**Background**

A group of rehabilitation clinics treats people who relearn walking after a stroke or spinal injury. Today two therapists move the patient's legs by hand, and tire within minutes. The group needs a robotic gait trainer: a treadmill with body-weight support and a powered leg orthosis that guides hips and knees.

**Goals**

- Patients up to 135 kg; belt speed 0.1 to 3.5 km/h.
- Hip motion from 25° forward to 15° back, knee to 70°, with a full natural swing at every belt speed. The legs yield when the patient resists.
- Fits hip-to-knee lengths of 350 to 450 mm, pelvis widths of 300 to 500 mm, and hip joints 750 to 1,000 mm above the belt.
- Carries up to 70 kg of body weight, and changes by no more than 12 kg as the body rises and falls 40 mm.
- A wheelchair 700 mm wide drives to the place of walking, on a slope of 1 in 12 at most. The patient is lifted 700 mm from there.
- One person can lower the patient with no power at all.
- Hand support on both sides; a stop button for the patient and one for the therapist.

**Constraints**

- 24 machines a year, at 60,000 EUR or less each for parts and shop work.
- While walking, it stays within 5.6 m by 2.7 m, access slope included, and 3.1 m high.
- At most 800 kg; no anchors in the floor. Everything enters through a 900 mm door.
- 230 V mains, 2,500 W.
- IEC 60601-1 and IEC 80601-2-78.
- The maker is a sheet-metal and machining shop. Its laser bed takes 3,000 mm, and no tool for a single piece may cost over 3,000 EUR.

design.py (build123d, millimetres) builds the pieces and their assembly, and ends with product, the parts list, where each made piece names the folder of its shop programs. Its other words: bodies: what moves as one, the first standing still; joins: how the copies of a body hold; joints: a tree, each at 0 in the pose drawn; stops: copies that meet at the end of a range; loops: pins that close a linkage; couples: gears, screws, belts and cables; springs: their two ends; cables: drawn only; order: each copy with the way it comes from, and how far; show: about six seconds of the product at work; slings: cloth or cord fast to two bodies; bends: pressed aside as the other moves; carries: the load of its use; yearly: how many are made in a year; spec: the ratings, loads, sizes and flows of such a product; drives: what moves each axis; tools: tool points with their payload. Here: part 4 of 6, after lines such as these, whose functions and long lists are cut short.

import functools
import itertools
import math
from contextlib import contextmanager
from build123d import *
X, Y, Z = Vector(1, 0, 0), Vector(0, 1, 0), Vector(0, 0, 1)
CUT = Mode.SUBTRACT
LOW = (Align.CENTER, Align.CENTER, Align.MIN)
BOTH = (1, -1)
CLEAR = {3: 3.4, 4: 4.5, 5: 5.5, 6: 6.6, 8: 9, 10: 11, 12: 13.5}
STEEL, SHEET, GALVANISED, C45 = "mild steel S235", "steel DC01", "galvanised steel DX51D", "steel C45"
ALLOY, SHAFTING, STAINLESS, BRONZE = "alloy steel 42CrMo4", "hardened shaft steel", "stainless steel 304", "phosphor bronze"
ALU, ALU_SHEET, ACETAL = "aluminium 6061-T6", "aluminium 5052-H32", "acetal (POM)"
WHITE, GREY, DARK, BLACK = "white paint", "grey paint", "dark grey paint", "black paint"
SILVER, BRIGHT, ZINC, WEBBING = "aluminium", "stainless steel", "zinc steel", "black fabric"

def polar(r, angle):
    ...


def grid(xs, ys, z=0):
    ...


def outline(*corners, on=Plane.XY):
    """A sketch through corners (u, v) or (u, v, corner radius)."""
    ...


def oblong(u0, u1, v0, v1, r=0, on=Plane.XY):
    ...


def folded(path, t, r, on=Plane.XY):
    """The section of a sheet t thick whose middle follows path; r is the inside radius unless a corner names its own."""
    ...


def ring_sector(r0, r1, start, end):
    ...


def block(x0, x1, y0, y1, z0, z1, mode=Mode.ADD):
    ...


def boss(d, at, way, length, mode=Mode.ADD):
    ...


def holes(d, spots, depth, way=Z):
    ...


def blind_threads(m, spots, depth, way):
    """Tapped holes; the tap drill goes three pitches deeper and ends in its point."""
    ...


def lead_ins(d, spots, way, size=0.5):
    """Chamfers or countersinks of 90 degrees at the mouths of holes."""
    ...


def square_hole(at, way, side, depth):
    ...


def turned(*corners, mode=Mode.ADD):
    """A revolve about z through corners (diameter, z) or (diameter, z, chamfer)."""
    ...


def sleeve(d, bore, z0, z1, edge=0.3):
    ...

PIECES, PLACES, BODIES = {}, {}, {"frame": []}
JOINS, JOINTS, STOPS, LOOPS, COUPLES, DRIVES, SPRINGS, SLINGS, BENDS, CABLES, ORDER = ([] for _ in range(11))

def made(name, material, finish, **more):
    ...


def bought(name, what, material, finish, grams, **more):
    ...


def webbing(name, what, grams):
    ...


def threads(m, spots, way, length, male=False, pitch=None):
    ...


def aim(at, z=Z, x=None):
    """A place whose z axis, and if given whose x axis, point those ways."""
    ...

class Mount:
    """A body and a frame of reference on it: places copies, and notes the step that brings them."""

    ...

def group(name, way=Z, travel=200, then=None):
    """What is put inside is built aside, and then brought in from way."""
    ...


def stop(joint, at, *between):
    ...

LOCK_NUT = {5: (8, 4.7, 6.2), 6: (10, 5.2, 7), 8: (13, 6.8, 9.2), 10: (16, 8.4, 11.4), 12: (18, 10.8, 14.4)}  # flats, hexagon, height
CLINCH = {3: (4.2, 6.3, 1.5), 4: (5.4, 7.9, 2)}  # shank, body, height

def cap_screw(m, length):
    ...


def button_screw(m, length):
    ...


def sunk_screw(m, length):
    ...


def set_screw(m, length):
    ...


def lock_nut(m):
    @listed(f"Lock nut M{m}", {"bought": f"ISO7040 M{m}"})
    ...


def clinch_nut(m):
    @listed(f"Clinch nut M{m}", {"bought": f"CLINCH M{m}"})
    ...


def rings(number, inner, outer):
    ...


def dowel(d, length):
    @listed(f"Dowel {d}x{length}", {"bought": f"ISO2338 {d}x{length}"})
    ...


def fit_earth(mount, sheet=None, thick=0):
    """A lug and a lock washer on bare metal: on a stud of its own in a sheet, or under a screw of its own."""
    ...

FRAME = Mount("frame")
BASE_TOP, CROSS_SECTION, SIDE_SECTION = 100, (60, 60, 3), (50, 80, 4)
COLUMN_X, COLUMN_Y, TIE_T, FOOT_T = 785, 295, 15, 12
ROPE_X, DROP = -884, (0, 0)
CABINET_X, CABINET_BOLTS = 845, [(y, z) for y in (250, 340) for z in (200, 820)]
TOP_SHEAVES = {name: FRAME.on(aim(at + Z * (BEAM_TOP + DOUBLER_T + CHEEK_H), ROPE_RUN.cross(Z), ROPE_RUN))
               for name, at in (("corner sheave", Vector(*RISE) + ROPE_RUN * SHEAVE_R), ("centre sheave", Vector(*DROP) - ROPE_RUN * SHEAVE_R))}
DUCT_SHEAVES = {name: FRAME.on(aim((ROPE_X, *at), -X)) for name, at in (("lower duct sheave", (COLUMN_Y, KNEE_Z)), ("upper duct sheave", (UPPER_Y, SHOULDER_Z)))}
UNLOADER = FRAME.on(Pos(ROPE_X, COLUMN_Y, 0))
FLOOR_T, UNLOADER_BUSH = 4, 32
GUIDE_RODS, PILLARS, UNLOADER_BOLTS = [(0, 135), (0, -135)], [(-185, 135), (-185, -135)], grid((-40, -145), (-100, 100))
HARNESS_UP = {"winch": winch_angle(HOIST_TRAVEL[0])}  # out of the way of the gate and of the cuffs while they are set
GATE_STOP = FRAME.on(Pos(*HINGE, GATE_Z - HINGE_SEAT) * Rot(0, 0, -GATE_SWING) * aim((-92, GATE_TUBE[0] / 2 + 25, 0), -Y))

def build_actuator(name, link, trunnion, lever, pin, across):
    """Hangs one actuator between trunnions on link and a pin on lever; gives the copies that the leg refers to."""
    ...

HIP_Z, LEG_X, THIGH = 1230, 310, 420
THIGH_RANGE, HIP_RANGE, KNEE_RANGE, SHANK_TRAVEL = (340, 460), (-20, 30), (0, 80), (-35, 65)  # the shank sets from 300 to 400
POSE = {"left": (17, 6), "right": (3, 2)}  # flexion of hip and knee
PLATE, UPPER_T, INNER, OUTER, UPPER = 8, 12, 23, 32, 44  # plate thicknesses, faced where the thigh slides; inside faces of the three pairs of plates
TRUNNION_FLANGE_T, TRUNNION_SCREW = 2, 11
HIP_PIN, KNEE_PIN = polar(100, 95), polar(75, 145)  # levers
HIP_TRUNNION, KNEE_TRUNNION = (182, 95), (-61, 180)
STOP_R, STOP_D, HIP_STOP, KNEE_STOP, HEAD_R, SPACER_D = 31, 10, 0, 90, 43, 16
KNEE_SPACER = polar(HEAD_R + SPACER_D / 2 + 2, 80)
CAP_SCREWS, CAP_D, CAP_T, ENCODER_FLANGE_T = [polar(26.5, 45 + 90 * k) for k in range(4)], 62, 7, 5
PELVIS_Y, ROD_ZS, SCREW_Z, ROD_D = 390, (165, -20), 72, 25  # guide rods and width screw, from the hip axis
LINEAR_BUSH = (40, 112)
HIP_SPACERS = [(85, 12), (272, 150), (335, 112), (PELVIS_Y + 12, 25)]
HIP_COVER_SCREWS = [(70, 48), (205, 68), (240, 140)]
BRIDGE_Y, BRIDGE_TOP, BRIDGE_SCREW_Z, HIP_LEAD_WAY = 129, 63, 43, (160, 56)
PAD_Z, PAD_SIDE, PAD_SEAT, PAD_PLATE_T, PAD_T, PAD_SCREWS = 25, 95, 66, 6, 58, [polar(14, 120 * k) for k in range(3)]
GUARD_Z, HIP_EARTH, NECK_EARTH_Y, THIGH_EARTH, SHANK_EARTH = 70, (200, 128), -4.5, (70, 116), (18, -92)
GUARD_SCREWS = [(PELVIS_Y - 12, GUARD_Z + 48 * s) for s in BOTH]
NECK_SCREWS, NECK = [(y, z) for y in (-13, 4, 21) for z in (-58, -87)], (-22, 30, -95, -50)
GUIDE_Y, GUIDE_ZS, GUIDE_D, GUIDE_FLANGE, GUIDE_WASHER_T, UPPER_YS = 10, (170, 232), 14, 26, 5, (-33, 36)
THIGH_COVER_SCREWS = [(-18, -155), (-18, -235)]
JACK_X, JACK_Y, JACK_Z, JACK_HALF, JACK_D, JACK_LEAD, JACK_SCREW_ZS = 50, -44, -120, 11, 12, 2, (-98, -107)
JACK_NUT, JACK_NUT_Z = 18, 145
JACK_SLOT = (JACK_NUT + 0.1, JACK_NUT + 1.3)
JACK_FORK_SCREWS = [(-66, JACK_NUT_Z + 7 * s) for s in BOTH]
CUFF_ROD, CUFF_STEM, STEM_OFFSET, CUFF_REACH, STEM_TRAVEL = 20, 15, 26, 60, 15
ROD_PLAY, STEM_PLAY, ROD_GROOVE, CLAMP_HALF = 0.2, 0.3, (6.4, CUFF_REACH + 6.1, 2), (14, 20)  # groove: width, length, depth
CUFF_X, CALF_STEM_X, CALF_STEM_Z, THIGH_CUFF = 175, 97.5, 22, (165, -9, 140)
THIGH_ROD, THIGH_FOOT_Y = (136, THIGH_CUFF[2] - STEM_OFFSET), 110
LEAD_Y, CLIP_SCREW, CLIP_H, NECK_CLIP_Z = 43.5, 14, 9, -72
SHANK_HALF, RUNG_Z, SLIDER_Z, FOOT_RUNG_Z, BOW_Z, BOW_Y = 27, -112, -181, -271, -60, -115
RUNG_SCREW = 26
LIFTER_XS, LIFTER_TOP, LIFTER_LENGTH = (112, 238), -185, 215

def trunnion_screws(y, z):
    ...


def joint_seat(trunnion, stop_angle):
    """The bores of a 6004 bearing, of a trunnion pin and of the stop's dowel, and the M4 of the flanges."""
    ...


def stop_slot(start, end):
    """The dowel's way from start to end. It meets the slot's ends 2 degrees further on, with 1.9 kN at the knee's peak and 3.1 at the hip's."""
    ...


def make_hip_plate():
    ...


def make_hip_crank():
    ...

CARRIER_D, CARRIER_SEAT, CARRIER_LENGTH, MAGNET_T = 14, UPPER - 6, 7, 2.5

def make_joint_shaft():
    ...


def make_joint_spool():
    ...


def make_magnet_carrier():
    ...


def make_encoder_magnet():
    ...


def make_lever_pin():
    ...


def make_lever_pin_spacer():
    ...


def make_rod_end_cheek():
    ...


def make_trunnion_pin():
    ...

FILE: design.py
def tapped_spacer(half):
    with BuildPart() as spacer:
        sleeve(SPACER_D, 0, -half, half, 0.5)
        for s in BOTH:
            blind_threads(6, [(0, 0, s * half)], 15, -Z * s)
    return spacer.part


@made("Plate spacer", ALU, SILVER)
def make_plate_spacer():
    return tapped_spacer(OUTER)


@made("Shank spacer", ALU, SILVER)
def make_shank_spacer():
    return tapped_spacer(INNER)


@made("Bearing cap", ALU, SILVER)
def make_bearing_cap():
    seat = UPPER - OUTER - PLATE
    with BuildPart() as cap:
        turned((42.05, 0, 0.3), (CAP_D, 0, 0.3), (CAP_D, CAP_T, 0.5), (35, CAP_T), (35, seat), (42.05, seat))
        holes(CLEAR[4], CAP_SCREWS, CAP_T)
    return cap.part


@made("Pad boss", ALU, SILVER)
def make_pad_boss():
    seat, top = UPPER - OUTER - PLATE, PAD_SEAT - OUTER - PLATE
    with BuildPart() as cap:  # the hip's inner bearing cap: it passes through the lid, and leads the pad's load into the hip plate
        turned((42.05, 0, 0.3), (CAP_D, 0, 0.3), (CAP_D, CAP_T, 0.5), (44, CAP_T), (44, top, 0.5), (14, top), (14, seat + 2), (35, seat + 2), (35, seat), (42.05, seat))
        holes(CLEAR[4], CAP_SCREWS, CAP_T)
        holes(6, PAD_SCREWS, top)
    return cap.part


@bought("Joint encoder", "absolute magnetic encoder, non-contact, 14 bit SSI, 24 V, 46 mm flanged case", "aluminium", "black plastic", 90)
def make_joint_encoder():
    with BuildPart() as encoder:
        turned((0, -1), (34.8, -1), (34.8, 0), (CAP_D, 0), (CAP_D, ENCODER_FLANGE_T), (45, ENCODER_FLANGE_T), (45, 40), (0, 40))
        fillet(encoder.edges().sort_by(Axis.Z)[-1], 6)
        holes(CLEAR[4], CAP_SCREWS, ENCODER_FLANGE_T)
    return encoder.part


@made("Neck block", ALU, "black anodised aluminium")
def make_neck_block():
    with BuildPart() as neck:
        block(NECK[0] + 1, NECK[1] - 1, *NECK[2:], 0, 2 * INNER)
        fillet(neck.edges().filter_by(Axis.Z).sort_by(Axis((0, 0, 0), X + Y))[-1], 8)  # the knee's leads pass here
        for z, way in ((0, Z), (2 * INNER, -Z)):
            blind_threads(6, [(*at, z) for at in NECK_SCREWS], 15, way)
        blind_threads(4, [(NECK[1] - 1, NECK_CLIP_Z, INNER + s * CLIP_SCREW) for s in BOTH], 9, -X)
        blind_threads(5, [(NECK_EARTH_Y, NECK[2], INNER)], 8, Y)
    return neck.part


@made("Lead bridge", ALU, SILVER)
def make_lead_bridge():
    top = BRIDGE_TOP - BRIDGE_SCREW_Z
    with BuildPart() as bridge:  # between the hip plates, under the clip of the knee's leads
        extrude(oblong(-8, 8, -9, top, 2), OUTER, both=True)
        for s in BOTH:
            blind_threads(6, [(0, 0, s * OUTER)], 15, -Z * s)
            blind_threads(4, [(0, top, s * CLIP_SCREW)], 9, -Y)
    return bridge.part


@bought("Lead clip", "two-screw strain relief clamp for cables side by side, 18 x 7", "PA6", "black plastic", 3)
def make_lead_clip():
    with BuildPart() as clip:
        extrude(oblong(-CLIP_SCREW - 5, CLIP_SCREW + 5, -5, 5, 3), CLIP_H, dir=Z)
        block(-9, 9, -5, 5, 0, 7, CUT)
        holes(CLEAR[4], [(s * CLIP_SCREW, 0) for s in BOTH], CLIP_H)
    return clip.part


def fit_lead_clip(mount):
    mount.put(make_lead_clip, travel=20)
    mount.screws(button_screw(4, 16), [(s * CLIP_SCREW, 0, CLIP_H) for s in BOTH], Z)


@made("Neck packer", ALU, "black anodised aluminium")
def make_neck_packer():
    with BuildPart() as packer:
        extrude(oblong(*NECK, 4), UPPER - INNER - PLATE, dir=Z)
        holes(CLEAR[6], NECK_SCREWS, UPPER)
    return packer.part


@made("Upper thigh plate", ALU, "black anodised aluminium")
def make_upper_thigh_plate():
    (front, back), low, high = UPPER_YS, GUIDE_ZS[0] - THIGH_RANGE[1], GUIDE_ZS[1] - THIGH_RANGE[0]
    with BuildPart() as plate:
        with BuildSketch():
            add(outline((front, low - 19, 6), (back, low - 19, 6), (back, -96), (NECK[1], -88), (NECK[1], NECK[3], 6), (NECK[0], NECK[3], 6), (NECK[0], -84), (front, -92)))
            with Locations((GUIDE_Y, (low + high) / 2)):
                SlotCenterToCenter(high - low, GUIDE_D + 0.2, rotation=90, mode=CUT)
        extrude(amount=UPPER_T)
        holes(CLEAR[6], NECK_SCREWS, UPPER_T)
        holes(4, THIGH_COVER_SCREWS, UPPER_T)
        blind_threads(4, [(front, z, UPPER_T / 2) for z in JACK_SCREW_ZS], 10, X)
    return plate.part


@made("Lower thigh plate", ALU, SILVER)
def make_lower_thigh_plate():
    (y, z), front = THIGH_ROD, KNEE_TRUNNION[0] - 17
    with BuildPart() as plate:  # the arm behind carries the thigh cuff, which so keeps its distance from the knee
        extrude(outline(polar(HEAD_R, 162), polar(HEAD_R, 18), (22, 72, 20), (22, z - 20, 10), (y + 22, z - 20, 8), (y + 22, z + 20, 8), (22, z + 20, 12), (22, 242, 8),
                        (-10, 242, 8), (-28, 200, 8), (front, 200, 12), (front, 126, 8), (-22, 80, 30)), PLATE, dir=Z)
        Cylinder(HEAD_R, PLATE, align=LOW)
        extrude(outline((-4, 100, 6), (-4, 152, 8), (-42, 152, 8), (-42, 130, 8)), PLATE, dir=Z, mode=CUT)  # cable way
        joint_seat(KNEE_TRUNNION, KNEE_STOP)
        square_hole((y, z, 0), Z, CUFF_ROD + 0.6, PLATE)
        holes(CLEAR[8], [(THIGH_FOOT_Y, z)], PLATE)
        holes(CLEAR[6], [KNEE_SPACER, (GUIDE_Y, GUIDE_ZS[1])], PLATE)
        holes(6, [(GUIDE_Y, GUIDE_ZS[0])], PLATE)
        holes(5, [*JACK_FORK_SCREWS, THIGH_EARTH], PLATE)
    return plate.part


GUIDE_LENGTH = UPPER + UPPER_T + 0.1 - OUTER - PLATE


@made("Thigh guide", BRONZE, "bronze")
def make_thigh_guide():
    flange = UPPER - OUTER - PLATE - 0.1
    with BuildPart() as guide:
        turned((6.2, 0), (GUIDE_FLANGE, 0, 0.3), (GUIDE_FLANGE, flange, 0.3), (GUIDE_D, flange), (GUIDE_D, GUIDE_LENGTH, 0.5), (6.2, GUIDE_LENGTH))
    return guide.part


@made("Guide washer", BRONZE, "bronze")
def make_guide_washer():
    with BuildPart() as ring:  # with the guide's flange it embraces the upper plate: 100 N sideways at the ankle bend both plates by 45 MPa
        turned((CLEAR[6], 0), (GUIDE_FLANGE, 0, 0.3), (GUIDE_FLANGE, GUIDE_WASHER_T, 1), (CLEAR[6], GUIDE_WASHER_T, 3.42))
    return ring.part


JACK = "spindle drive: bevel gearbox 1:1, 22 square, with lead screw Tr12 x 2 x 200 and square nut, self-locking"  # 60 turns for the whole range


@bought("Length jack case", JACK, "zinc", ZINC, 85)
def make_jack_case():
    with BuildPart() as case:
        block(-JACK_HALF, JACK_HALF, -JACK_HALF, JACK_HALF, -16, 27)
        holes(CLEAR[4], [(0, -JACK_HALF, z - JACK_Z) for z in JACK_SCREW_ZS], 2 * JACK_HALF, Y)
        for way, d in ((X, 6.1), (-Z, 8.1)):
            holes(d, [way * 5], 12, way)
            holes(16.2, [way * 4.9], 4.2, way)
    return case.part


def mitre_wheel():
    turned((0, 5), (9.6, 5), (16, 8.2), (16, 9), (0, 9))  # teeth left out


@bought("Length jack shaft", JACK, "steel", "bright steel", 10)
def make_jack_shaft():
    with BuildPart() as shaft:
        sleeve(6, 0, 8, 32)
        mitre_wheel()
    return shaft.part


KNOB_SCREW_X = 70


@bought("Length knob", "fluted control knob 62 mm, bore 6, M4 set screw", "PA6", "black plastic", 45, threads=threads(4, [(3, 0, KNOB_SCREW_X)], X, 8))
def make_length_knob():
    with BuildPart() as knob:
        turned((0, 82), (6, 82), (6, 66), (22, 66), (22, 74), (62, 75, 3), (62, 90, 5), (40, 90), (36, 87), (0, 87))
        holes(14, [(*polar(35, 45 * k), 66) for k in range(8)], 30)
        holes(4, [(0, 0, KNOB_SCREW_X)], 11, X)
    return knob.part


@bought("Length jack screw", JACK, "steel", "bright steel", 145)
def make_jack_screw():
    with BuildPart() as screw:
        turned((0, 8), (8, 8), (8, 16.1), (JACK_D, 16.1), (JACK_D, 216, 1), (0, 216))
        mitre_wheel()
    return screw.part


@bought("Length jack nut", JACK, "bronze", "bronze", 35)
def make_jack_nut():
    with BuildPart() as nut:
        Box(JACK_NUT, JACK_NUT, JACK_NUT)
        Hole(JACK_D / 2 + 0.05)
    return nut.part


@made("Jack fork", ALU, SILVER)
def make_jack_fork():
    (wide, deep), half = JACK_SLOT, JACK_X - OUTER - PLATE
    spots = [(y - JACK_Y, z - JACK_NUT_Z, half) for y, z in JACK_FORK_SCREWS]
    with BuildPart() as fork:  # the nut floats in it, so the screw takes no side load
        block(-31, 10, -16, 16, -half, half)
        block(10 - deep, 10, -wide / 2, wide / 2, -half, half, CUT)
        holes(JACK_D + 1, [(0, -16, 0)], 32, Y)
        holes(CLEAR[5], spots, 2 * half, -Z)
        lead_ins(CLEAR[5], spots, -Z, 2.85)
    return fork.part


@made("Shank plate", ALU, SILVER)
def make_shank_plate():
    end, half = FOOT_RUNG_Z - 11, CUFF_ROD / 2
    with BuildPart() as plate:  # its head is flush with the thigh plate's all round the back of the knee
        extrude(outline((-SHANK_HALF, end, 10), (SHANK_HALF, end, 10), (SHANK_HALF, -44, 25), polar(HEAD_R, -25), polar(HEAD_R, 122),
                        (KNEE_PIN[0] - 4, KNEE_PIN[1] + 17, 11), (KNEE_PIN[0] - 18, KNEE_PIN[1] - 1, 11), (-SHANK_HALF, -44, 25)), PLATE, dir=Z)
        Cylinder(HEAD_R, PLATE, align=LOW)
        stop_slot(*[KNEE_STOP - a for a in KNEE_RANGE[::-1]])
        holes(5, [SHANK_EARTH], PLATE)
        block(-half, half + 0.3, SLIDER_Z - SHANK_TRAVEL[1] - half, SLIDER_Z - SHANK_TRAVEL[0] + half, 0, PLATE, CUT)
        square_hole((0, RUNG_Z, 0), Z, CUFF_ROD + 0.6, PLATE)
        holes(25, [(0, 0)], PLATE)
        holes(10, [KNEE_PIN], PLATE)
        holes(CLEAR[8], [(0, RUNG_Z + RUNG_SCREW)], PLATE)
        holes(CLEAR[6], [(0, FOOT_RUNG_Z)], PLATE)
        blind_threads(4, [(-SHANK_HALF, BOW_Z, PLATE / 2)], 10, X)
    return plate.part


def rod_way(half, shift=ROD_PLAY / 2):
    """The broached hole of a cuff rod along z; its play lies behind the rod, or with a negative shift in front."""
    return (shift, 0, -half), Z, CUFF_ROD + ROD_PLAY, 2 * half


ROD_WAYS = {"Cuff block": rod_way(INNER), "Cuff slider": rod_way(INNER - 0.15, -ROD_PLAY / 2), "Thigh rod foot": rod_way(OUTER)}


@made("Cuff block", ALU, "black anodised aluminium")
def make_cuff_block():
    with BuildPart() as rung:
        extrude(oblong(-20, 24, -16, RUNG_SCREW + 10, 3), INNER, both=True)
        square_hole(*ROD_WAYS["Cuff block"])
        holes(6, [(0, 0, 0)], 24, X)
        for s in BOTH:
            blind_threads(8, [(0, RUNG_SCREW, s * INNER)], 15, -Z * s)
    return rung.part


@made("Cuff slider", ALU, "black anodised aluminium")
def make_cuff_slider():
    half = [(-SHANK_HALF - 8, INNER + PLATE), (-SHANK_HALF, INNER + PLATE), (-SHANK_HALF, INNER - 0.15), (24, INNER - 0.15)]
    with BuildPart() as slider:  # its knob pinches the front rails of both shank plates between the rod and the flange
        extrude(outline(*half, *[(x, -z) for x, z in half[::-1]], on=Plane.XZ), 16, both=True)
        square_hole(*ROD_WAYS["Cuff slider"])
        holes(6, [(0, 0, 0)], 24, X)
    return slider.part


@made("Thigh rod foot", ALU, "black anodised aluminium")
def make_thigh_rod_foot():
    screw, tip = THIGH_FOOT_Y - THIGH_ROD[0], LEAD_Y + 3.5 - THIGH_ROD[0]
    half = [(20, 16, 3), (screw - 10, 16, 3), (screw - 26, 5, 12), (tip, 5)]
    with BuildPart() as foot:  # its tongue carries the clip of the knee's leads
        extrude(outline(*half, *[(c[0], -c[1], *c[2:]) for c in half[::-1]]), OUTER, both=True)
        square_hole(*ROD_WAYS["Thigh rod foot"])
        holes(6, [(0, 0, 0)], 20, X)
        for s in BOTH:
            blind_threads(8, [(screw, 0, s * OUTER)], 15, -Z * s)
            blind_threads(4, [(tip, 0, s * CLIP_SCREW)], 9, X)
    return foot.part


CLAMP_WAYS = [((-CLAMP_HALF[0], ROD_PLAY / 2, 0), X, CUFF_ROD + ROD_PLAY, 2 * CLAMP_HALF[0]), ((0, -CLAMP_HALF[1], STEM_OFFSET + STEM_PLAY / 2), Y, CUFF_STEM + STEM_PLAY, 2 * CLAMP_HALF[1])]


@made("Cuff clamp", ALU, "black anodised aluminium")
def make_cuff_clamp():
    x, y = CLAMP_HALF
    with BuildPart() as clamp:
        extrude(oblong(-y, y, -16, STEM_OFFSET + 20, 4, on=Plane.YZ), x, both=True)
        for way in CLAMP_WAYS:
            square_hole(*way)
        holes(6, [(0, 0, 0)], y, Y)
        holes(8, [(0, 0, STEM_OFFSET)], 20)
    return clamp.part


CALF_CLAMP_X, ROD_SEAT = CUFF_X - CALF_STEM_X, 6.2
# ends, middle of the groove and seat of the set screw, inward from the middle of the leg's links
CUFF_RODS = {"Calf": (-INNER - PLATE - CUFF_REACH, CALF_CLAMP_X + CLAMP_HALF[0], -CUFF_REACH / 2, CALF_CLAMP_X),
             "Thigh": (-OUTER - PLATE, THIGH_CUFF[0] + CUFF_REACH + CLAMP_HALF[0], THIGH_CUFF[0] + CUFF_REACH / 2, 0)}


@functools.cache
def cuff_rod(size):
    @made(f"{size} cuff rod", ALU, SILVER)
    def make():
        (start, end, middle, seat), (wide, long, deep), half = CUFF_RODS[size], ROD_GROOVE, CUFF_ROD / 2
        with BuildPart() as rod:
            block(-half, half, -half, half, start, end)
            with BuildSketch(Plane.YZ.offset(half - deep)):
                with Locations((0, middle)):
                    SlotOverall(long, wide, rotation=90)
            extrude(amount=deep, mode=CUT)
            holes(ROD_SEAT, [(half, 0, seat)], deep, -X)
        return rod.part
    return make


CUFF_SWELL, LINER_T, CLOTH_T = 4, 6, 2
# The middle one of three sizes of each cuff: the shell's outside radius at its thin end, its height, its arc, and the arc and places of its straps
CUFFS = {"Thigh": (92, 110, (-105, 105), (70, 290), (-29, 29)), "Calf": (74, 66, (-65, 165), (120, 314), (0,))}
STEM_STOP, STEM_HEAD_T, THIGH_STEM_SCREW = CLAMP_HALF[1] + STEM_TRAVEL, 8, 35
CALF_STEM_SCREW, THIGH_STEM_X = STEM_STOP + 9, THIGH_ROD[0] - THIGH_CUFF[1]
# the face that the stem lies on, the seat of the nuts, and where the screws go
CUFF_MOUNTS = {"Thigh": (THIGH_STEM_X - STEM_STOP - STEM_HEAD_T, 97.5, [(0, s * THIGH_STEM_SCREW) for s in BOTH]),
               "Calf": (CALF_STEM_X - CUFF_STEM / 2, 70, [(s * CALF_STEM_SCREW, k * CALF_STEM_Z) for s in BOTH for k in BOTH])}


@made("Calf cuff stem", ALU, SILVER)
def make_calf_stem():
    with BuildPart() as stem:
        Box(CUFF_STEM, CUFF_STEM, 2 * CALF_STEM_SCREW + 18)
        holes(CLEAR[6], [(-CUFF_STEM, 0, s * CALF_STEM_SCREW) for s in BOTH], 2 * CUFF_STEM, X)
    return stem.part


@made("Thigh cuff stem", ALU, SILVER)
def make_thigh_stem():
    end, spots = STEM_HEAD_T + 2 * STEM_STOP, [(STEM_HEAD_T, s * THIGH_STEM_SCREW, 0) for s in BOTH]
    half = [(0, THIGH_STEM_SCREW + 11), (STEM_HEAD_T, THIGH_STEM_SCREW + 11, 2), (STEM_HEAD_T, CUFF_STEM / 2), (end, CUFF_STEM / 2)]
    with BuildPart() as stem:
        extrude(outline(*half, *[(c[0], -c[1], *c[2:]) for c in half[::-1]]), CUFF_STEM / 2, both=True)
        holes(CLEAR[6], spots, STEM_HEAD_T, -X)
        lead_ins(CLEAR[6], spots, -X, 3.42)
        blind_threads(6, [(end, 0, 0)], 13, -X)
    return stem.part


@made("Stem washer", STAINLESS, BRIGHT)
def make_stem_washer():
    with BuildPart() as ring:
        sleeve(19, CLEAR[6], 0, 2, 0)
    return ring.part


@functools.cache
def cuff(size, layer):
    (r, high, arc, strap_arc, _), (face, seat, screws) = CUFFS[size], CUFF_MOUNTS[size]

    def shell():
        with BuildPart() as part:
            extrude(ring_sector(r - 4, r + 3 * CUFF_SWELL, *arc), high / 2, both=True)
            boss(2 * (r + CUFF_SWELL), (CUFF_SWELL, 0, -high), Z, 2 * high, Mode.INTERSECT)  # 12 thick at the stem, thinner toward the ends
            fillet([e for e in part.edges().filter_by(GeomType.LINE) if e.length < 15], 12)
            for y in {y for y, _ in screws}:
                block(r / 2, face, y - 9, y + 9, -high / 2, high / 2)
            Hole(r - 4)
            holes(CLEAR[6], [(0, *at) for at in screws], face, X)
            with BuildSketch(Plane.YZ):  # pockets of the nuts
                with Locations(*screws):
                    RegularPolygon(LOCK_NUT[6][0] / 2 + 0.15, 6, major_radius=False)
            extrude(amount=seat, mode=CUT)
        return part.part

    def liner():
        with BuildPart() as part:
            extrude(ring_sector(r - 4 - LINER_T, r - 4, arc[0] - 5, arc[1] + 5), high / 2 + 2, both=True)
        return part.part

    def strap():
        with BuildPart() as part:
            extrude(ring_sector(r + CUFF_SWELL, r + CUFF_SWELL + CLOTH_T, *strap_arc), 25, both=True)
        return part.part

    make, material, finish = {"shell": (shell, "PA12", "black plastic"), "liner": (liner, "foam", WEBBING), "strap": (strap, "fabric", WEBBING)}[layer]
    return made(f"{size} cuff {layer}", material, finish)(make)


BOW_T, BOW_H, BOW_LUG = 8, 20, 6
STRAP_T, LIFTER_WEB, EYE_WIRE = 1.5, 25, 4


@made("Lifter bow", ALU, SILVER)
def make_lifter_bow():
    near = -SHANK_HALF - BOW_T / 2
    with BuildPart() as bow:
        extrude(folded([(-36, near), (74, near), (74, BOW_Y), (LIFTER_XS[1] + 14, BOW_Y)], BOW_T, 6), BOW_H / 2, both=True)
        for x in (x + s * (LIFTER_WEB + BOW_LUG + 1) / 2 for x in LIFTER_XS for s in BOTH):  # a lug on each side of each strap
            extrude(oblong(x - BOW_LUG / 2, x + BOW_LUG / 2, BOW_Y - 13, BOW_Y + 13, 2.5), BOW_H / 2, both=True)
        holes(CLEAR[4], [(s * (INNER + PLATE / 2), -SHANK_HALF, 0) for s in BOTH], BOW_T, -Y)
    return bow.part


@webbing("Lifter strap", "25 wide, adjustable loop", 12)
def make_lifter_strap():
    side, top, low = BOW_T / 2 + STRAP_T / 2 + 0.05, BOW_Z + BOW_H / 2 + STRAP_T / 2 + 0.3, LIFTER_TOP - EYE_WIRE / 2 - STRAP_T / 2
    wrap, ply = EYE_WIRE / 2 + STRAP_T / 2 + 0.05, STRAP_T + 0.05
    with BuildPart() as strap:  # round the bow and through the spring's eye, both ends sewn down
        extrude(folded([(ply - side, top - 56), (ply - side, top - 34), (side, top - 24), (side, top), (-side, top), (-side, top - 60), (-wrap, low + 54),
                        (-wrap, low), (wrap, low), (wrap, low + 6), (ply - wrap, low + 12), (ply - wrap, low + 50)], STRAP_T, 0.4), LIFTER_WEB / 2, both=True)
    return strap.part


def strap_eye(z, way, across):
    """A flat wire eye for webbing: its bar lies at z, its legs run back against way."""
    for s in BOTH:
        boss(EYE_WIRE + 0.6, Z * (z + way * 2.5) + across * (s * 15.5), -Z * way, 19.5)
    boss(EYE_WIRE, Z * z - across * 15.5, across, 31)
    boss(EYE_WIRE - 1, Z * (z - way * 14.5) - across * 15.5, across, 31)


@bought("Lifter spring", "tension spring 2 x 20 with strap eyes, stainless, free length 170, 0.5 N/mm", "stainless spring steel", BRIGHT, 110)
def make_lifter_spring():
    with BuildPart() as spring:
        turned((0, -15), *[(20 - 3 * (k % 2), -15 - 2.5 * k) for k in range((LIFTER_LENGTH - 30) * 2 // 5 + 1)], (0, 15 - LIFTER_LENGTH))
        strap_eye(0, 1, X)
        strap_eye(-LIFTER_LENGTH, -1, Y)
    return spring.part


@webbing("Foot sling", "25 wide, a loop at each end, with an instep strap and a heel strap that shut with hook and loop", 33)
def make_foot_sling():
    half, wrap = (LIFTER_XS[1] - LIFTER_XS[0]) / 2, EYE_WIRE / 2 + STRAP_T / 2
    near, inside = half - wrap + STRAP_T + 0.05, half - wrap - STRAP_T + 0.2
    side = [(near, -24), (near, -9), (half + wrap, -3), (half + wrap, wrap), (half - wrap, wrap), (half - wrap, -62, 36)]
    instep = [(inside, -7), (inside, 6, 8), (0, 16, 90), (-inside, 6, 8), (-inside, -7)]
    heel = [(inside, LIFTER_WEB / 2), (inside, -170), (-inside, -170), (-inside, LIFTER_WEB / 2)]
    with BuildPart() as sling:  # the straps' laps are left out
        extrude(folded([(-c[0], *c[1:]) for c in side] + side[::-1], STRAP_T, STRAP_T), LIFTER_WEB / 2, both=True)
        extrude(folded(instep, STRAP_T, STRAP_T), LIFTER_WEB / 2, both=True)  # shuts it round the shoe
        extrude(folded(heel, STRAP_T, 50, on=Plane.XZ.offset(8)), 18, dir=-Y)  # keeps it from creeping off the toe
    return sling.part


COVER_HALF, COVER_WALL, COVER_EDGE, COVER_SEAM = 65, 3, 16, 38
THIGH_SKIN = [(52, -75, 20), (-94, -75, 32), (-104, -190, 400), (-101, -405, 40), (-72, -447, 25), (22, -447, 25), (52, -390, 60)]
# The hip cover's underside stays within 48 of the axis: 27 of room for fingers over the thigh cover, through the whole swing.
HIP_SKIN = [(-72, -14, 30), (-23, -42, 40), (26, -42, 40), (302, 76, 30), (302, 190, 30), (245, 228, 30), (-45, 200, 50), (-76, 80, 200)]


def cover_half(skin, s, part, screws, seat):
    """The outer shell or the inner lid of a leg cover on side s, with bosses down to the plate at seat."""
    for wall, mode in ((0, Mode.ADD), (COVER_WALL, CUT)):
        with BuildPart() as body:
            with BuildSketch(Plane.YZ):
                add(outline(*skin))
                if wall:
                    offset(amount=-wall)
            extrude(amount=COVER_HALF - wall, both=True)
            fillet([e for f in body.faces().filter_by(Axis.X) for e in f.edges()], COVER_EDGE - wall)
        add(body.part, mode=mode)
    out = s if part == "shell" else -s
    block(-s * COVER_SEAM + 0.3 * out, -100 * out, -500, 500, -500, 500, CUT)
    for at in screws:
        boss(14, (out * seat, *at), X * out, COVER_HALF - 1 - seat)
    holes(CLEAR[4], [(out * seat, *at) for at in screws], 4, X * out)
    holes(9, [(out * (seat + 4), *at) for at in screws], 30, X * out)


@functools.cache
def thigh_cover(side, part):
    @made(f"{side.title()} thigh {part}", "PA12", WHITE)
    def make():
        s = 1 if side == "left" else -1
        with BuildPart() as cover:
            cover_half(THIGH_SKIN, s, part, THIGH_COVER_SCREWS, UPPER + UPPER_T)
            extrude(oblong(-UPPER - UPPER_T - 1, UPPER + UPPER_T + 1, NECK[0] - 2, NECK[1] + 2, 1, on=Plane.XY.offset(-92)), 20, dir=Z, mode=CUT)  # neck
            extrude(oblong(-s * 41, s * 22, 20, 60, 6, on=Plane.XY.offset(-105)), 35, dir=Z, mode=CUT)  # cable way
            extrude(oblong(-41, 41, -470, -392, 8, on=Plane.XZ), 120, both=True, mode=CUT)  # mouth of the shank
            block(-56, 56, -33, 33, -470, -415, CUT)  # bearing caps of the knee
            extrude(oblong(-46, 46, -470, THIGH_ROD[1] + 26 - THIGH_RANGE[0], 4, on=Plane.XZ), 60, dir=Y, mode=CUT)  # room for the cuff's arms and the bent knee
            if part == "shell":
                extrude(oblong(-24, 24, -500, 24 - THIGH_RANGE[0], 23, on=Plane.YZ), 70, both=True, mode=CUT)  # the knee's encoder slides here
                holes(8, [(0, JACK_Y, JACK_Z)], 70, X * s)
                block(-70, 70, 0, 60, -470, -430, CUT)
            extrude(outline((-38, -470), (80, -470), (80, -280), (-38, -330, 20), on=Plane.YZ), 70, dir=-X * s, mode=CUT)  # the cuff rod swings here
        return cover.part
    return make


@functools.cache
def hip_cover(side, part):
    @made(f"{side.title()} hip {part}", "PA12", WHITE)
    def make():
        s = 1 if side == "left" else -1
        with BuildPart() as cover:
            cover_half(HIP_SKIN, s, part, HIP_COVER_SCREWS, OUTER + PLATE)
            block(-60, 60, -56, 62, -50, -22, CUT)  # the thigh's neck swings here
            block(-41, 41, -80, 0, -50, -9, CUT)  # room for fingers before the cranks
            block(-s * 55, s * 41, 270, 310, 84, 182, CUT)  # hip plates and cables
            holes(47, [(-70, 0, 0)], 140, X)  # encoder outside, pad boss inside
            if part == "shell":
                extrude(outline((-20, 120, 12), (110, 120, 40), (215, 160, 20), (270, 160, 8), (235, 203, 15), (-20, 180, 12), on=Plane.YZ.offset(s * (COVER_HALF - 1))), 2.5, dir=X * s)  # raised band
        return cover.part
    return make


def pad_outline():
    return oblong(PAD_Z - PAD_SIDE / 2, PAD_Z + PAD_SIDE / 2, -PAD_SIDE / 2, PAD_SIDE / 2, 28)


@made("Pad plate", ALU, "black anodised aluminium")
def make_pad_plate():
    with BuildPart() as plate:  # 1 clear of the lid
        extrude(pad_outline(), PAD_PLATE_T, dir=Z)
        holes(CLEAR[6], PAD_SCREWS, PAD_PLATE_T)
        lead_ins(CLEAR[6], [(*at, PAD_PLATE_T) for at in PAD_SCREWS], -Z, 3.42)
    return plate.part


@bought("Hip cushion", "vinyl-covered foam cushion 95 x 95 x 58, self-adhesive hook-and-loop back", "foam", WEBBING, 60)
def make_hip_cushion():
    with BuildPart() as cushion:
        extrude(pad_outline(), PAD_T, dir=Z)
        fillet(cushion.faces().sort_by(Axis.Z)[-1].edges(), 18)
    return cushion.part


@bought("Linear bush", "linear ball bush LM25LUU, 25 x 40 x 112", "bearing steel", "blackened steel", 440)
def make_linear_bush():
    with BuildPart() as bush:
        sleeve(LINEAR_BUSH[0] - 0.03, ROD_D + 0.04, -LINEAR_BUSH[1] / 2, LINEAR_BUSH[1] / 2, 0.8)
    return bush.part


GUARD_REACH, GUARD_T, GUARD_Y, GUARD_FACE_T = 105, 3, PELVIS_Y - 36, 1.5
GUARD_FACE_SCREWS = grid((55, 97), (-55, 55))


@made("Screw guard", ALU_SHEET, BLACK)
def make_screw_guard():
    root = OUTER + PLATE + GUARD_T / 2
    with BuildPart() as guard:
        extrude(folded([(root, PELVIS_Y - 2), (root, GUARD_Y), (GUARD_REACH, GUARD_Y)], GUARD_T, 4), 64, both=True)
        extrude(oblong(PELVIS_Y - 27, PELVIS_Y + 30, -30, 30, 8, on=Plane.YZ), 50, dir=X, mode=CUT)  # round the nut
        holes(CLEAR[5], [(0, y, z - GUARD_Z) for y, z in GUARD_SCREWS], 50, X)
        holes(CLINCH[4][0], [(x, GUARD_Y - 5, z) for x, z, _ in GUARD_FACE_SCREWS], 10, Y)
    return guard.part


@made("Guard face", ALU_SHEET, BLACK)
def make_guard_face():
    with BuildPart() as face:
        extrude(oblong(47, GUARD_REACH, -64, 64, 4), GUARD_FACE_T, dir=Z)
        holes(CLEAR[4], GUARD_FACE_SCREWS, GUARD_FACE_T)
    return face.part


@bought("Leg socket", "junction box with keyed modular socket, 8 power contacts 230 V 5 A and 36 screened signal contacts, and keyed motor, encoder and load cell plugs", "PA6", "black plastic", 160)
def make_leg_socket():
    face = OUTER + PLATE
    with BuildPart() as box:
        extrude(oblong(face, face + 36, PELVIS_Y - 72, PELVIS_Y - 30, 5), 56, both=True)
        for y, z in GUARD_SCREWS:
            block(face, face + GUARD_T, PELVIS_Y - 40, y + 8, z - GUARD_Z - 8, z - GUARD_Z + 8)
            holes(CLEAR[5], [(face, y, z - GUARD_Z)], GUARD_T, X)
        holes(13, [(face, HIP_SPACERS[2][0], s * (HIP_SPACERS[2][1] - GUARD_Z)) for s in BOTH], 4.5, X)
    return box.part


def fit_cuff(name, clamp, size, place, rise=0, stud=16):
    """A cuff at place, on a stem that slides fore and aft through clamp; rise is the sign of the stem's height on a calf cuff."""
    stem, (face, seat, screws) = clamp.on(Pos(0, 0, STEM_OFFSET), f"{name} cuff"), CUFF_MOUNTS[size]
    at, holder = Mount(stem.body, place), f"Cuff clamp-{len(PLACES['Cuff clamp'])}"
    screws = [(y, z) for y, z in screws if z * rise >= 0]

    def shell():
        copy = at.put(cuff(size, "shell"))
        at.screws(lock_nut(6), [(seat, *spot) for spot in screws], -X)
        at.put(cuff(size, "liner"), way=Z, travel=130, glue=copy)
        for z in CUFFS[size][4]:
            at.put(cuff(size, "strap"), Pos(CUFF_SWELL, 0, z), in_place="wound", glue=copy)  # one end is glued, the other shuts with hook and loop
        return copy

    if size == "Thigh":
        with group(stem.body, stem.way(-Y), 70):
            body = shell()
            bar = at.put(make_thigh_stem, aim((face, 0, 0), -Y), X)
            at.screws(sunk_screw(6, 20), [(face + STEM_HEAD_T, *spot) for spot in screws], X)
        ends = stem.put(make_stem_washer, aim((0, STEM_STOP, 0), Y), Y), bar
        stem.screws(button_screw(6, 12), [(0, STEM_STOP + 2, 0)], Y)
    else:
        bar = stem.put(make_calf_stem, aim((0, 0, 0), Y), Y, 90)
        with group(stem.body, at.way(-X), 20):
            body = shell()
        at.screws(button_screw(6, 45), [(face + CUFF_STEM, *spot) for spot in screws], X)
        ends = body, body
    knob = clamp.knob(8, stud, (0, 0, STEM_OFFSET + CUFF_STEM / 2), Z)
    depth = clamp.joint(f"{name} cuff depth", "slide", stem, (0, 0, STEM_OFFSET), Y, (-STEM_TRAVEL, STEM_TRAVEL), holds_by=[knob, bar])
    for s, end in zip((-1, 1), ends):
        stop(depth, s * STEM_TRAVEL, end, holder)
    return body


def cuff_reach(name, fixed, moving, inward, knob, rod):
    reach = fixed.joint(f"{name} cuff reach", "slide", moving, (0, 0, 0), inward, (0, CUFF_REACH), after=HARNESS_UP, holds_by=[knob, rod])
    for end in (0, CUFF_REACH):
        stop(reach, end, knob, rod)


GROOVE_FLOOR_Y = CUFF_ROD / 2 - ROD_GROOVE[2]


def fit_calf_cuff(name, holder, s, up):
    """A rod through holder, with the clamp's stem above it (1) or below it (-1)."""
    rod = holder.on(body=f"{name} rod")
    clamp = rod.on(aim((-s * CALF_CLAMP_X, 0, 0), Z * up, X * up))
    with group(rod.body, -X * s, 140):
        bar = rod.put(cuff_rod("Calf"), aim((0, 0, 0), -X * s))
        clamp.put(make_cuff_clamp, way=-X * s * up, travel=40)
        clamp.screws(set_screw(6, 10), [(0, GROOVE_FLOOR_Y + 10, 0)], Y)
        shell = fit_cuff(name, clamp, "Calf", rod.place * aim((-s * CUFF_X, 0, up * STEM_OFFSET - CALF_STEM_Z), Z * s, X * s), s, 16 if up > 0 else 40)
    cuff_reach(name, holder, rod, -X * s, holder.knob(6, 20, (0, GROOVE_FLOOR_Y, 0), Y), bar)
    return shell


def fit_thigh_cuff(name, knee, s):
    holder = knee.on(Pos(-s * THIGH_CUFF[0], *THIGH_ROD))
    clamp = holder.on(body=f"{name} clamp")
    bar = knee.put(cuff_rod("Thigh"), aim((0, *THIGH_ROD), -X * s), -X * s, 100)
    knee.screws(set_screw(6, 10), [(0, THIGH_ROD[0] + GROOVE_FLOOR_Y + 10, THIGH_ROD[1])], Y)
    clamp.put(make_cuff_clamp, way=-X * s, travel=100)
    cuff_reach(name, holder, clamp, -X * s, clamp.knob(6, 20, (0, GROOVE_FLOOR_Y, 0), Y), bar)
    return fit_cuff(name, clamp, "Thigh", knee.place * aim((-s * THIGH_CUFF[0], *THIGH_CUFF[1:]), Z, Y))


def beside(s, inside, t=PLATE):
    """The place of a leg plate whose inside face lies that far from the leg's middle, on side s."""
    return aim((inside if s > 0 else -inside - t, 0, 0), X)

def build_joint(name, s, link, lever, outer, inner, pin, trunnion, across, spacers, between, stop_angle, inner_cap):
    """One powered joint: two inner plates on a shaft, and two outer plates with the bearings. Three pins, drawn from outside, free the actuator."""
    first = lever.put(inner, beside(-1, INNER))
    shaft = lever.put(make_joint_shaft, aim((0, 0, 0), X * s), X, 30, press=first)
    lever.put(make_joint_spool, aim((0, 0, 0), X), X, 75)
    lever.put(make_lever_pin, aim((0, *pin), -X), -X, 70)
    lever.put(make_lever_pin_spacer, aim((-7, *pin), -X), X, 60)
    lever.put(make_rod_end_cheek, aim((0, *pin), -X), X, 60)
    with group(f"{name} actuator", X, 80):
        parts = build_actuator(name, link, (0, *trunnion), lever, (0, *pin), across)
    lever.put(make_lever_pin_spacer, aim((7, *pin), X), X, 30)
    lever.put(make_rod_end_cheek, aim((0, *pin), X), X, 30)
    between()
    parts["inner"] = [first, lever.put(inner, beside(1, INNER), X, 30, press=shaft)]
    lever.put(make_stem_washer, aim((INNER + PLATE, *pin), X), X, 20)
    lever.screws(button_screw(6, 12), [(INNER + PLATE + 2, *pin)], X)
    carrier = lever.put(make_magnet_carrier, aim((s * CARRIER_SEAT, 0, 0), X * s), X * s, 15, glue=shaft)
    lever.put(make_encoder_magnet, aim((s * (CARRIER_SEAT + CARRIER_LENGTH - MAGNET_T), 0, 0), X * s), X * s, 10, glue=carrier)
    parts["outer"] = {}
    for side in (-1, 1):
        out, face = X * side, side * (OUTER + PLATE)
        JOINS.append([link.unit(rings(6004, lever, link), aim((side * OUTER, 0, 0), out), out, 20)[0], shaft, "press"])
        parts["outer"][side] = link.put(outer, beside(side, OUTER), out, 30)
        link.put(make_trunnion_pin, aim((side * OUTER, *trunnion), out), out, 25)
        link.screws(button_screw(4, 8), [(face + side * TRUNNION_FLANGE_T, *at) for at in trunnion_screws(*trunnion)], out)
        if side < 0:
            for at in spacers:
                link.put(make_plate_spacer, aim((0, *at), X), X, 80)
        link.screws(button_screw(6, 20), [(face, *at) for at in spacers if at != (GUIDE_Y, GUIDE_ZS[1])], out)
        link.put(dowel(STOP_D, 2 * PLATE), aim((face, *polar(STOP_R, stop_angle)), -out), out, 20, press=parts["outer"][side])
        link.put(make_bearing_cap if side == s else inner_cap, aim((face, 0, 0), out, Z), out, 15)
        if side == s:
            link.put(make_joint_encoder, aim((face + side * CAP_T, 0, 0), out), out, 15)
        link.screws(cap_screw(4, 20 if side == s else 14), [(face + side * (CAP_T + ENCODER_FLANGE_T * (side == s)), *at) for at in CAP_SCREWS], out)
    return parts


def build_leg(side):
    s = 1 if side == "left" else -1
    hip_angle, knee_angle = POSE[side]
    out = X * s
    hip = Mount(f"{side} hip carrier", Pos(s * LEG_X, 0, HIP_Z))
    thigh = hip.on(Rot(-hip_angle, 0, 0), f"{side} thigh")
    knee = thigh.on(Pos(0, 0, -THIGH), f"{side} lower thigh")
    shank = knee.on(Rot(knee_angle, 0, 0), f"{side} shank")
    slider = shank.on(Pos(0, 0, SLIDER_Z), f"{side} lower shank")
    knob, jack = thigh.on(body=f"{side} length knob"), thigh.on(body=f"{side} length screw")
    leg = {"hip": hip, "thigh": thigh, "knee": knee, "shank": shank}

    def neck():
        thigh.put(make_neck_block, aim((-INNER, 0, 0), X), X, 60)

    def rungs():
        shank.put(make_cuff_block, aim((0, 0, RUNG_Z), X), X, 60)
        shank.put(make_shank_spacer, aim((0, 0, FOOT_RUNG_Z), X), X, 60)

    upper = leg["hip drive"] = build_joint(f"{side} hip", s, hip, thigh, make_hip_plate, make_hip_crank, HIP_PIN, HIP_TRUNNION, -X, HIP_SPACERS, neck, HIP_STOP, make_pad_boss)
    with group(f"{side} lead bridge", -Z, 80):
        hip.put(make_lead_bridge, aim((0, BRIDGE_Y, BRIDGE_SCREW_Z), X))
        fit_lead_clip(hip.on(Pos(0, BRIDGE_Y, BRIDGE_TOP)))
    for k in BOTH:
        hip.screws(button_screw(6, 20), [(k * (OUTER + PLATE), BRIDGE_Y, BRIDGE_SCREW_Z)], X * k)
    with group(f"{side} screw guard", out, 30):
        guard = hip.on(aim((0, 0, GUARD_Z), Z * s, out))
        face = guard.on(aim((0, GUARD_Y - GUARD_T / 2, 0), -Y))
        face.nuts(clinch_nut(4), [(x, z, -GUARD_T) for x, z, _ in GUARD_FACE_SCREWS], -Z, guard.put(make_screw_guard))
        face.put(make_guard_face)
        face.screws(button_screw(4, 8), [(x, z, GUARD_FACE_T) for x, z, _ in GUARD_FACE_SCREWS], Z)
    hip.screws(button_screw(5, 10), [(s * (OUTER + PLATE + GUARD_T), *at) for at in GUARD_SCREWS], out)
    hip.put(make_leg_socket, aim((0, 0, GUARD_Z), -Z * s, -out), -out, 30)
    hip.screws(button_screw(5, 10), [(-s * (OUTER + PLATE + GUARD_T), *at) for at in GUARD_SCREWS], -out)
    leg["bushes"] = [hip.put(make_linear_bush, aim((0, PELVIS_Y, z), X), out, 110, glue=list(upper["outer"].values())) for z in ROD_ZS]  # retaining compound
    leg["earths"] = [hip.on(aim((-s * (OUTER + PLATE), *HIP_EARTH), -out, -Z * s)), thigh.on(aim((0, NECK_EARTH_Y, NECK[2]), -Z, Y * s)),
                     knee.on(aim((-s * (OUTER + PLATE), *THIGH_EARTH), -out, -Y * s)), shank.on(aim((-s * (INNER + PLATE), *SHANK_EARTH), -out, Y * s))]
    for lug in leg["earths"][:2]:
        fit_earth(lug)
    fit_lead_clip(thigh.on(aim((0, NECK[1] - 1, NECK_CLIP_Z), Y)))
    plates, guides = {}, {}
    for k in (-s, s):
        thigh.put(make_neck_packer, aim((INNER + PLATE if k > 0 else -UPPER, 0, 0), X), X * k, 30)
        plates[k] = thigh.put(make_upper_thigh_plate, beside(k, UPPER, UPPER_T), X * k, 30)
        thigh.screws(button_screw(6, 45), [(k * (UPPER + UPPER_T), *at) for at in NECK_SCREWS], X * k)
        if k == s:
            break
        with group(f"{side} knee", out, 120):
            lower = leg["knee drive"] = build_joint(f"{side} knee", s, knee, shank, make_lower_thigh_plate, make_shank_plate, KNEE_PIN, KNEE_TRUNNION, X,
                                                    [KNEE_SPACER, (GUIDE_Y, GUIDE_ZS[1])], rungs, KNEE_STOP, make_bearing_cap)
            with group(f"{side} thigh rod foot", knee.way(Y), 130):
                knee.put(make_thigh_rod_foot, aim((0, *THIGH_ROD), X))
                fit_lead_clip(knee.on(aim((0, LEAD_Y + 3.5, THIGH_ROD[1]), -Y)))
            for lug in leg["earths"][2:]:
                fit_earth(lug)
            for j in BOTH:
                knee.screws(button_screw(8, 20), [(j * (OUTER + PLATE), THIGH_FOOT_Y, THIGH_ROD[1])], X * j)
                shank.screws(button_screw(8, 20), [(j * (INNER + PLATE), 0, RUNG_Z + RUNG_SCREW)], X * j)
                shank.screws(button_screw(6, 20), [(j * (INNER + PLATE), 0, FOOT_RUNG_Z)], X * j)
                guides[j] = [knee.put(make_thigh_guide, aim((j * (OUTER + PLATE), GUIDE_Y, z), X * j), X * j, 20) for z in GUIDE_ZS]
    for j, (z, length) in itertools.product(BOTH, zip(GUIDE_ZS, (30, 40))):
        guide = knee.on(aim((j * (OUTER + PLATE + GUIDE_LENGTH), GUIDE_Y, z), X * j))
        guide.put(make_guide_washer, travel=20)
        guide.screws(sunk_screw(6, length), [(0, 0, GUIDE_WASHER_T)], Z)

    with group(f"{side} length jack", out, 40):
        gears, fork = Pos(s * JACK_X, JACK_Y, JACK_Z), Pos(s * JACK_X, JACK_Y, JACK_NUT_Z)
        knee.put(make_jack_fork, fork * aim((0, 0, 0), out))
        nut = knee.put(make_jack_nut, fork, Y, 30)
        _, handle, screw = thigh.unit([(make_jack_case, thigh.body, aim((0, 0, 0), Z, out)), (make_jack_shaft, knob.body, aim((0, 0, 0), out)),
                                       (make_jack_screw, jack.body, aim((0, 0, 0), -Z))], gears, Z, 90)
    thigh.screws(cap_screw(4, 30), [(s * JACK_X, JACK_Y - JACK_HALF, z) for z in JACK_SCREW_ZS], -Y)
    knee.screws(sunk_screw(5, 30), [(s * (2 * JACK_X - OUTER - PLATE), *at) for at in JACK_FORK_SCREWS], out)

    shoe = slider.put(make_cuff_slider, aim((0, 0, 0), X), -Y, 60)
    bow = shank.put(make_lifter_bow, aim((0, 0, BOW_Z), -Z * s, -out), -Y, 30)
    shank.screws(button_screw(4, 16), [(k * (INNER + PLATE / 2), -SHANK_HALF - BOW_T, BOW_Z) for k in BOTH], -Y)

    for part, k in (("shell", s), ("lid", -s)):
        thigh.put(thigh_cover(side, part), way=X * k, travel=150)
        thigh.screws(button_screw(4, 12), [(k * (UPPER + UPPER_T + 4), *at) for at in THIGH_COVER_SCREWS], X * k)
        hip.put(hip_cover(side, part), way=X * k, travel=150)
        hip.screws(button_screw(4, 12), [(k * (OUTER + PLATE + 4), *at) for at in HIP_COVER_SCREWS], X * k)
    knob.put(make_length_knob, aim((0, JACK_Y, JACK_Z), out), out, 30)
    knob.screws(set_screw(4, 8), [(s * KNOB_SCREW_X, JACK_Y + 11, JACK_Z)], Y)
    pad = hip.on(aim((-s * PAD_SEAT, 0, 0), -out, Z))
    backing = pad.put(make_pad_plate, travel=30)
    pad.screws(sunk_screw(6, 20), [(*at, PAD_PLATE_T) for at in PAD_SCREWS], Z)
    pad.put(make_hip_cushion, Pos(0, 0, PAD_PLATE_T), Z, 30, glue=backing)
    fit_thigh_cuff(f"{side} thigh", knee, s)
    fit_calf_cuff(f"{side} upper calf", shank.on(Pos(0, 0, RUNG_Z)), s, 1)
    leg["lowest cuff"], leg["cuff point"] = fit_calf_cuff(f"{side} lower calf", slider, s, -1), slider.point(-s * CUFF_X, 0, -STEM_OFFSET - CALF_STEM_Z)

    foot = shank.on(body=f"{side} foot lifter")
    straps, springs = [], []
    for x in LIFTER_XS:
        springs.append(foot.put(make_lifter_spring, Pos(-s * x, BOW_Y, LIFTER_TOP), -Y))
        straps.append(shank.put(make_lifter_strap, aim((-s * x, BOW_Y, 0), X), in_place="threaded", tie=[bow, springs[-1]]))
    foot.put(make_foot_sling, aim((-s * CUFF_X, BOW_Y, LIFTER_TOP - LIFTER_LENGTH), -Y), in_place="threaded", tie=springs)

    hip.joint(f"{side} hip", "hinge", thigh, (0, 0, 0), -X, [a - hip_angle for a in HIP_RANGE])
    length = thigh.joint(f"{side} thigh length", "slide", knee, (0, GUIDE_Y, GUIDE_ZS[0] - THIGH), -Z, [v - THIGH for v in THIGH_RANGE], after=HARNESS_UP, holds_by=[screw, nut])
    thigh.joint(f"{side} length screw", "hinge", jack, (s * JACK_X, JACK_Y, JACK_Z - 12), Z)
    thigh.joint(f"{side} length knob", "hinge", knob, (s * (JACK_X + 10), JACK_Y, JACK_Z), out)
    COUPLES.append({"follows": f"{side} length screw", "drive": length, "ratio": 360 / JACK_LEAD, "between": [screw, nut], "unit": True})
    COUPLES.append({"follows": f"{side} length knob", "drive": f"{side} length screw", "ratio": 1, "between": [handle, screw], "unit": True})
    knee.joint(f"{side} knee", "hinge", shank, (0, 0, 0), X, [a - knee_angle for a in KNEE_RANGE])
    reach = shank.joint(f"{side} shank length", "slide", slider, (0, 0, SLIDER_Z), -Z, SHANK_TRAVEL, holds_by=[shoe, lower["inner"][s > 0]])
    shank.joint(f"{side} foot lifter", "hinge", foot, (-s * CUFF_X, BOW_Y, LIFTER_TOP), X, (-15, 15), flexes=straps[0])
    SLINGS.append([straps[1], shank.body, foot.body])
    for end, guide in zip(THIGH_RANGE, guides[s][::-1]):
        stop(length, end - THIGH, guide, plates[s])
    for end in SHANK_TRAVEL:
        stop(reach, end, BODIES[f"{side} lower calf rod"][0], lower["inner"][0])
    # 0.64 and 1.9 N m through a 5 mm lead at 90 %: 720 and 2150 N, on arms of 89 to 100 at the hip and 55 to 75 at the knee
    DRIVES.append({"joint": f"{side} hip", "by": upper["motor"], "rated": 64, "peak": 190, "speed": 215, "brake": False})
    DRIVES.append({"joint": f"{side} knee", "by": lower["motor"], "rated": 39, "peak": 115, "speed": 285, "brake": False})
    return leg


# ---------------------------------------------------------------- cabinets and electrics
# A cabinet is drawn from the middle of its inner face, with x pointing away from the belt.

CABINET_Y, CABINET_W, CABINET_HALF, CABINET_R, WALL_T, SEAM_Z = 240, 350, 300, 35, 2, 895
CABINET_FOOT = BASE_TOP + FLOOR_T
WALL_SCREWS = [(y, z) for y in (-283, 283) for z in (160, 500, 840)]
DOOR, DOOR_SCREWS = (-225, 225, 170, 835), [(y, z) for y in (-213, 213) for z in (182, 823)]
TOP_T, TOP_DRAFT, TOP_LAP, TOP_SCREW_YS, TOP_SCREW_Z = 3, 3, 24, (-190, 190), SEAM_Z + 15
TOPS = {"console": (52, 1086, 988), "hoist": (235, 1092, 930)}  # width of the flat, its height, height at the outer side
LEDGE_Z, LEDGE_SCREW_X = TOPS["hoist"][1] - TOP_T, 14  # the hoist's top lies on a ledge of the back, and slides off outward with the rope in place
RELEASE_PLATE, RELEASE_SCREWS = (4, 270, SEAM_Z - 36, 990), [(x, SEAM_Z - 20) for x in (24, 62, 214, 252)]
STOP_AT, BUTTONS = (135, -90), [(60, -90), (60, -20), (60, 50), (135, 50), (205, -90), (205, -20)]
PANEL_BOLTS, PANEL_X = [(y, z) for y in (-245, 245) for z in (275, 690)], WALL_T + 20
FAN_AT, FAN_SCREWS, INLET_AT, SWITCH_AT = (200, 760), grid((-52.5, 52.5), (-52.5, 52.5)), (200, 200), (-40, 690)
TRANSFORMER_AT, BOARD_AT, BOARD, BOARD_HOLES = (215, -130), (25, 590), (100, 80), grid((-45, 45), (-35, 35))
BOARD_TERMINALS = {"supply": (-32, -33), "enable": (-16, -33), "computer": (-30, 33), "fan": (0, -33), "buttons": (14, 33), "brake": (16, -33)}
BOARD_T = 1.6
EARTHS = {"panel": aim((PANEL_X + 2, 205, 290), X), "frame": Pos(130, 130, CABINET_FOOT),
          "wall": aim((275, CABINET_HALF - WALL_T, 330), -Y), "door": aim((CABINET_W, SWITCH_AT[0], 600), -X, -Y)}
GROMMETS = {"console": [(175, 200), (235, 200), (-110, 150), (-110, 205)], "hoist": [(110, 150)]}
# name: what it is, width, height, depth, grams, finish, places on the panel
DEVICES = {
    "Leg servo drive": ("AC servo drive 230 V 200 W, 5 A peak, 24 V logic input, two-channel safe torque off", 42, 140, 135, 800, DARK, [(y, 785) for y in (-225, -172, -119, -66)]),
    "Belt servo drive": ("AC servo drive 230 V 1.5 kW, 25 A peak, 24 V logic input, two-channel safe torque off", 70, 140, 170, 1800, DARK, [(5, 785)]),
    "DC motor drive": ("DC motor drive 24 V 15 A, 30 A peak, encoder input", 35, 120, 90, 350, BLACK, [(75, 785), (122, 785)]),
    "Power supply": ("medical power supply 230 V to 24 V 600 W, with battery charger", 70, 140, 125, 1300, SILVER, [(200, 785)]),
    "Computer": ("fanless industrial PC 24 V 60 W with motion card and 4-20 mA inputs", 180, 130, 90, 2200, BLACK, [(-135, 590)]),
    "Safety relay": ("two-channel safety relay 24 V with delayed contacts", 23, 100, 115, 220, "yellow plastic", [(92, 590), (120, 590)]),
    "Contactor": ("safety contactor 3-pole 32 A at 230 V AC or 24 V DC, with mirror contact, coil 24 V", 45, 80, 90, 350, "grey plastic", [(160, 590), (127, 400), (-15, 494), (40, 494)]),
    "Circuit breaker": ("circuit breaker 2-pole C10, 230 V", 36, 85, 70, 230, "white plastic", [(215, 590), (-8, 292)]),
    "Fuse block": ("rail of five 2-pole fuse terminals 250 V: four T 3.15 A, one T 5 A", 64, 70, 55, 170, "grey plastic", [(50, 292)]),
    "Insulation monitor": ("insulation monitor for a medical IT circuit 230 V, IEC 61557-8, 50 kohm, two relay contacts", 36, 85, 70, 150, "white plastic", [(108, 288)]),
    "Battery isolator": ("battery isolating switch 24 V 65 A, both ways, with remote input and deep-discharge cut-off at 21 V", 40, 80, 60, 200, "blue plastic", [(-58, 292)]),
    "Mains filter": ("medical mains filter 250 V 16 A", 60, 100, 50, 400, SILVER, [(195, 400)]),
    "Terminal strip": ("rail of 24 terminals, 230 V 24 A, with earth terminals and a fuse for each 24 V branch", 150, 50, 45, 300, "grey plastic", [(15, 400)]),
    "Backup battery": ("sealed lead battery module 24 V 7 Ah with fuse", 150, 110, 135, 5200, "black plastic", [(-145, 400)]),
}
PANEL_NUTS = {4: [(y, z + s * (high / 2 + 7)) for _, _, high, *_, places in DEVICES.values() for y, z in places for s in BOTH],
              3: [(BOARD_AT[0] + y, BOARD_AT[1] + z) for y, z, _ in BOARD_HOLES]}


def cabinet(s):
    return FRAME.on(aim((s * CABINET_X, CABINET_Y, 0), Z, X * s))


def cabinet_bolts(name):
    return [((y - CABINET_Y) * (1 if name == "console" else -1), z) for y, z in CABINET_BOLTS]


@functools.cache
def cabinet_floor(name):
    @made(f"{name.title()} cabinet floor", STEEL, WHITE)
    def make():
        with BuildPart() as floor:
            extrude(outline((0, -CABINET_HALF), (CABINET_W, -CABINET_HALF, CABINET_R), (CABINET_W, CABINET_HALF, CABINET_R), (0, CABINET_HALF)), FLOOR_T, dir=Z)
            holes(CLEAR[8], [TRANSFORMER_AT] if name == "console" else [(-ROPE_X - x - CABINET_X, CABINET_Y - COLUMN_Y - y) for x, y, _ in UNLOADER_BOLTS], FLOOR_T)
            if name == "console":
                holes(5, [EARTHS["frame"].position], 200, -Z)
            with BuildSketch():
                with Locations(*[(290, 60), (205, 70)][:1 + (name == "console")]), GridLocations(0, 20, 1, 10):
                    SlotOverall(70, 8)  # air comes in here
            extrude(amount=FLOOR_T, mode=CUT)
        return floor.part
    return make


@functools.cache
def cabinet_back(name):
    @made(f"{name.title()} cabinet back", SHEET, WHITE)
    def make():
        lap = [(CABINET_HALF - 20, SEAM_Z, 2), (CABINET_HALF - 20, SEAM_Z + TOP_LAP, 5)]
        gable = [(CABINET_HALF - WALL_T, SEAM_Z), (CABINET_HALF - WALL_T - TOP_T - 1 + top_side(LEDGE_Z), LEDGE_Z - 2 * WALL_T - 1, 28)]
        half = [(CABINET_HALF, CABINET_FOOT), (CABINET_HALF, SEAM_Z), *(lap if name == "console" else gable)]
        with BuildPart() as back:
            extrude(outline(*half, *[(-c[0], *c[1:]) for c in half[::-1]]), WALL_T, dir=Z)
            if name == "console":
                holes(CLINCH[4][0], [(y, TOP_SCREW_Z) for y in TOP_SCREW_YS], WALL_T)
            else:
                ledge = LEDGE_Z - WALL_T / 2
                extrude(folded([(ledge - 20, WALL_T / 2), (ledge, WALL_T / 2), (ledge, LEDGE_SCREW_X + 10)], WALL_T, 2, on=Plane.YZ), 240, both=True)
                holes(CLINCH[4][0], [(y, LEDGE_Z, LEDGE_SCREW_X) for y in TOP_SCREW_YS], WALL_T, -Y)
            holes(CLEAR[8], cabinet_bolts(name), WALL_T)
            holes(CLEAR[4] + 0.5, WALL_SCREWS, WALL_T)
            holes(40, GROMMETS[name], WALL_T)
        return back.part
    return make


@functools.cache
def cabinet_wall(name):
    @made(f"{name.title()} cabinet wall", ALU_SHEET, WHITE)
    def make():
        inner, side, outer = 1.5 * WALL_T, CABINET_HALF - WALL_T / 2, CABINET_W - WALL_T / 2
        half = [(inner, side - 28), (inner, side), (outer, side, CABINET_R - WALL_T)]
        with BuildPart() as wall:
            extrude(folded(half + [(c[0], -c[1], *c[2:]) for c in half[::-1]], WALL_T, 2, on=Plane.XY.offset(CABINET_FOOT)), SEAM_Z - CABINET_FOOT, dir=Z)
            extrude(oblong(DOOR[0] + 24, DOOR[1] - 24, DOOR[2] + 24, DOOR[3] - 24, 15, on=Plane.YZ.offset(CABINET_W)), 5, dir=-X, mode=CUT)
            holes(CLINCH[4][0], [(CABINET_W, *at) for at in DOOR_SCREWS], 5, -X)
            holes(CLINCH[4][0], [(0, *at) for at in WALL_SCREWS], 6, X)
            if name == "console":
                holes(114, [(FAN_AT[0], CABINET_HALF, FAN_AT[1])], 5, -Y)
                holes(CLEAR[4], [(FAN_AT[0] + x, CABINET_HALF, FAN_AT[1] + z) for x, z, _ in FAN_SCREWS], 5, -Y)
                block(INLET_AT[0] - 17.2, INLET_AT[0] + 17.2, CABINET_HALF - 5, CABINET_HALF, INLET_AT[1] - 13.2, INLET_AT[1] + 13.2, CUT)
                holes(5, [EARTHS["wall"].position], 5, Y)
                holes(CLINCH[3][0], [(INLET_AT[0] + 22 * s, CABINET_HALF, INLET_AT[1]) for s in BOTH], 5, -Y)
            else:
                holes(CLINCH[4][0], [(x, -CABINET_HALF, z) for x, z in RELEASE_SCREWS], 5, Y)
        return wall.part
    return make
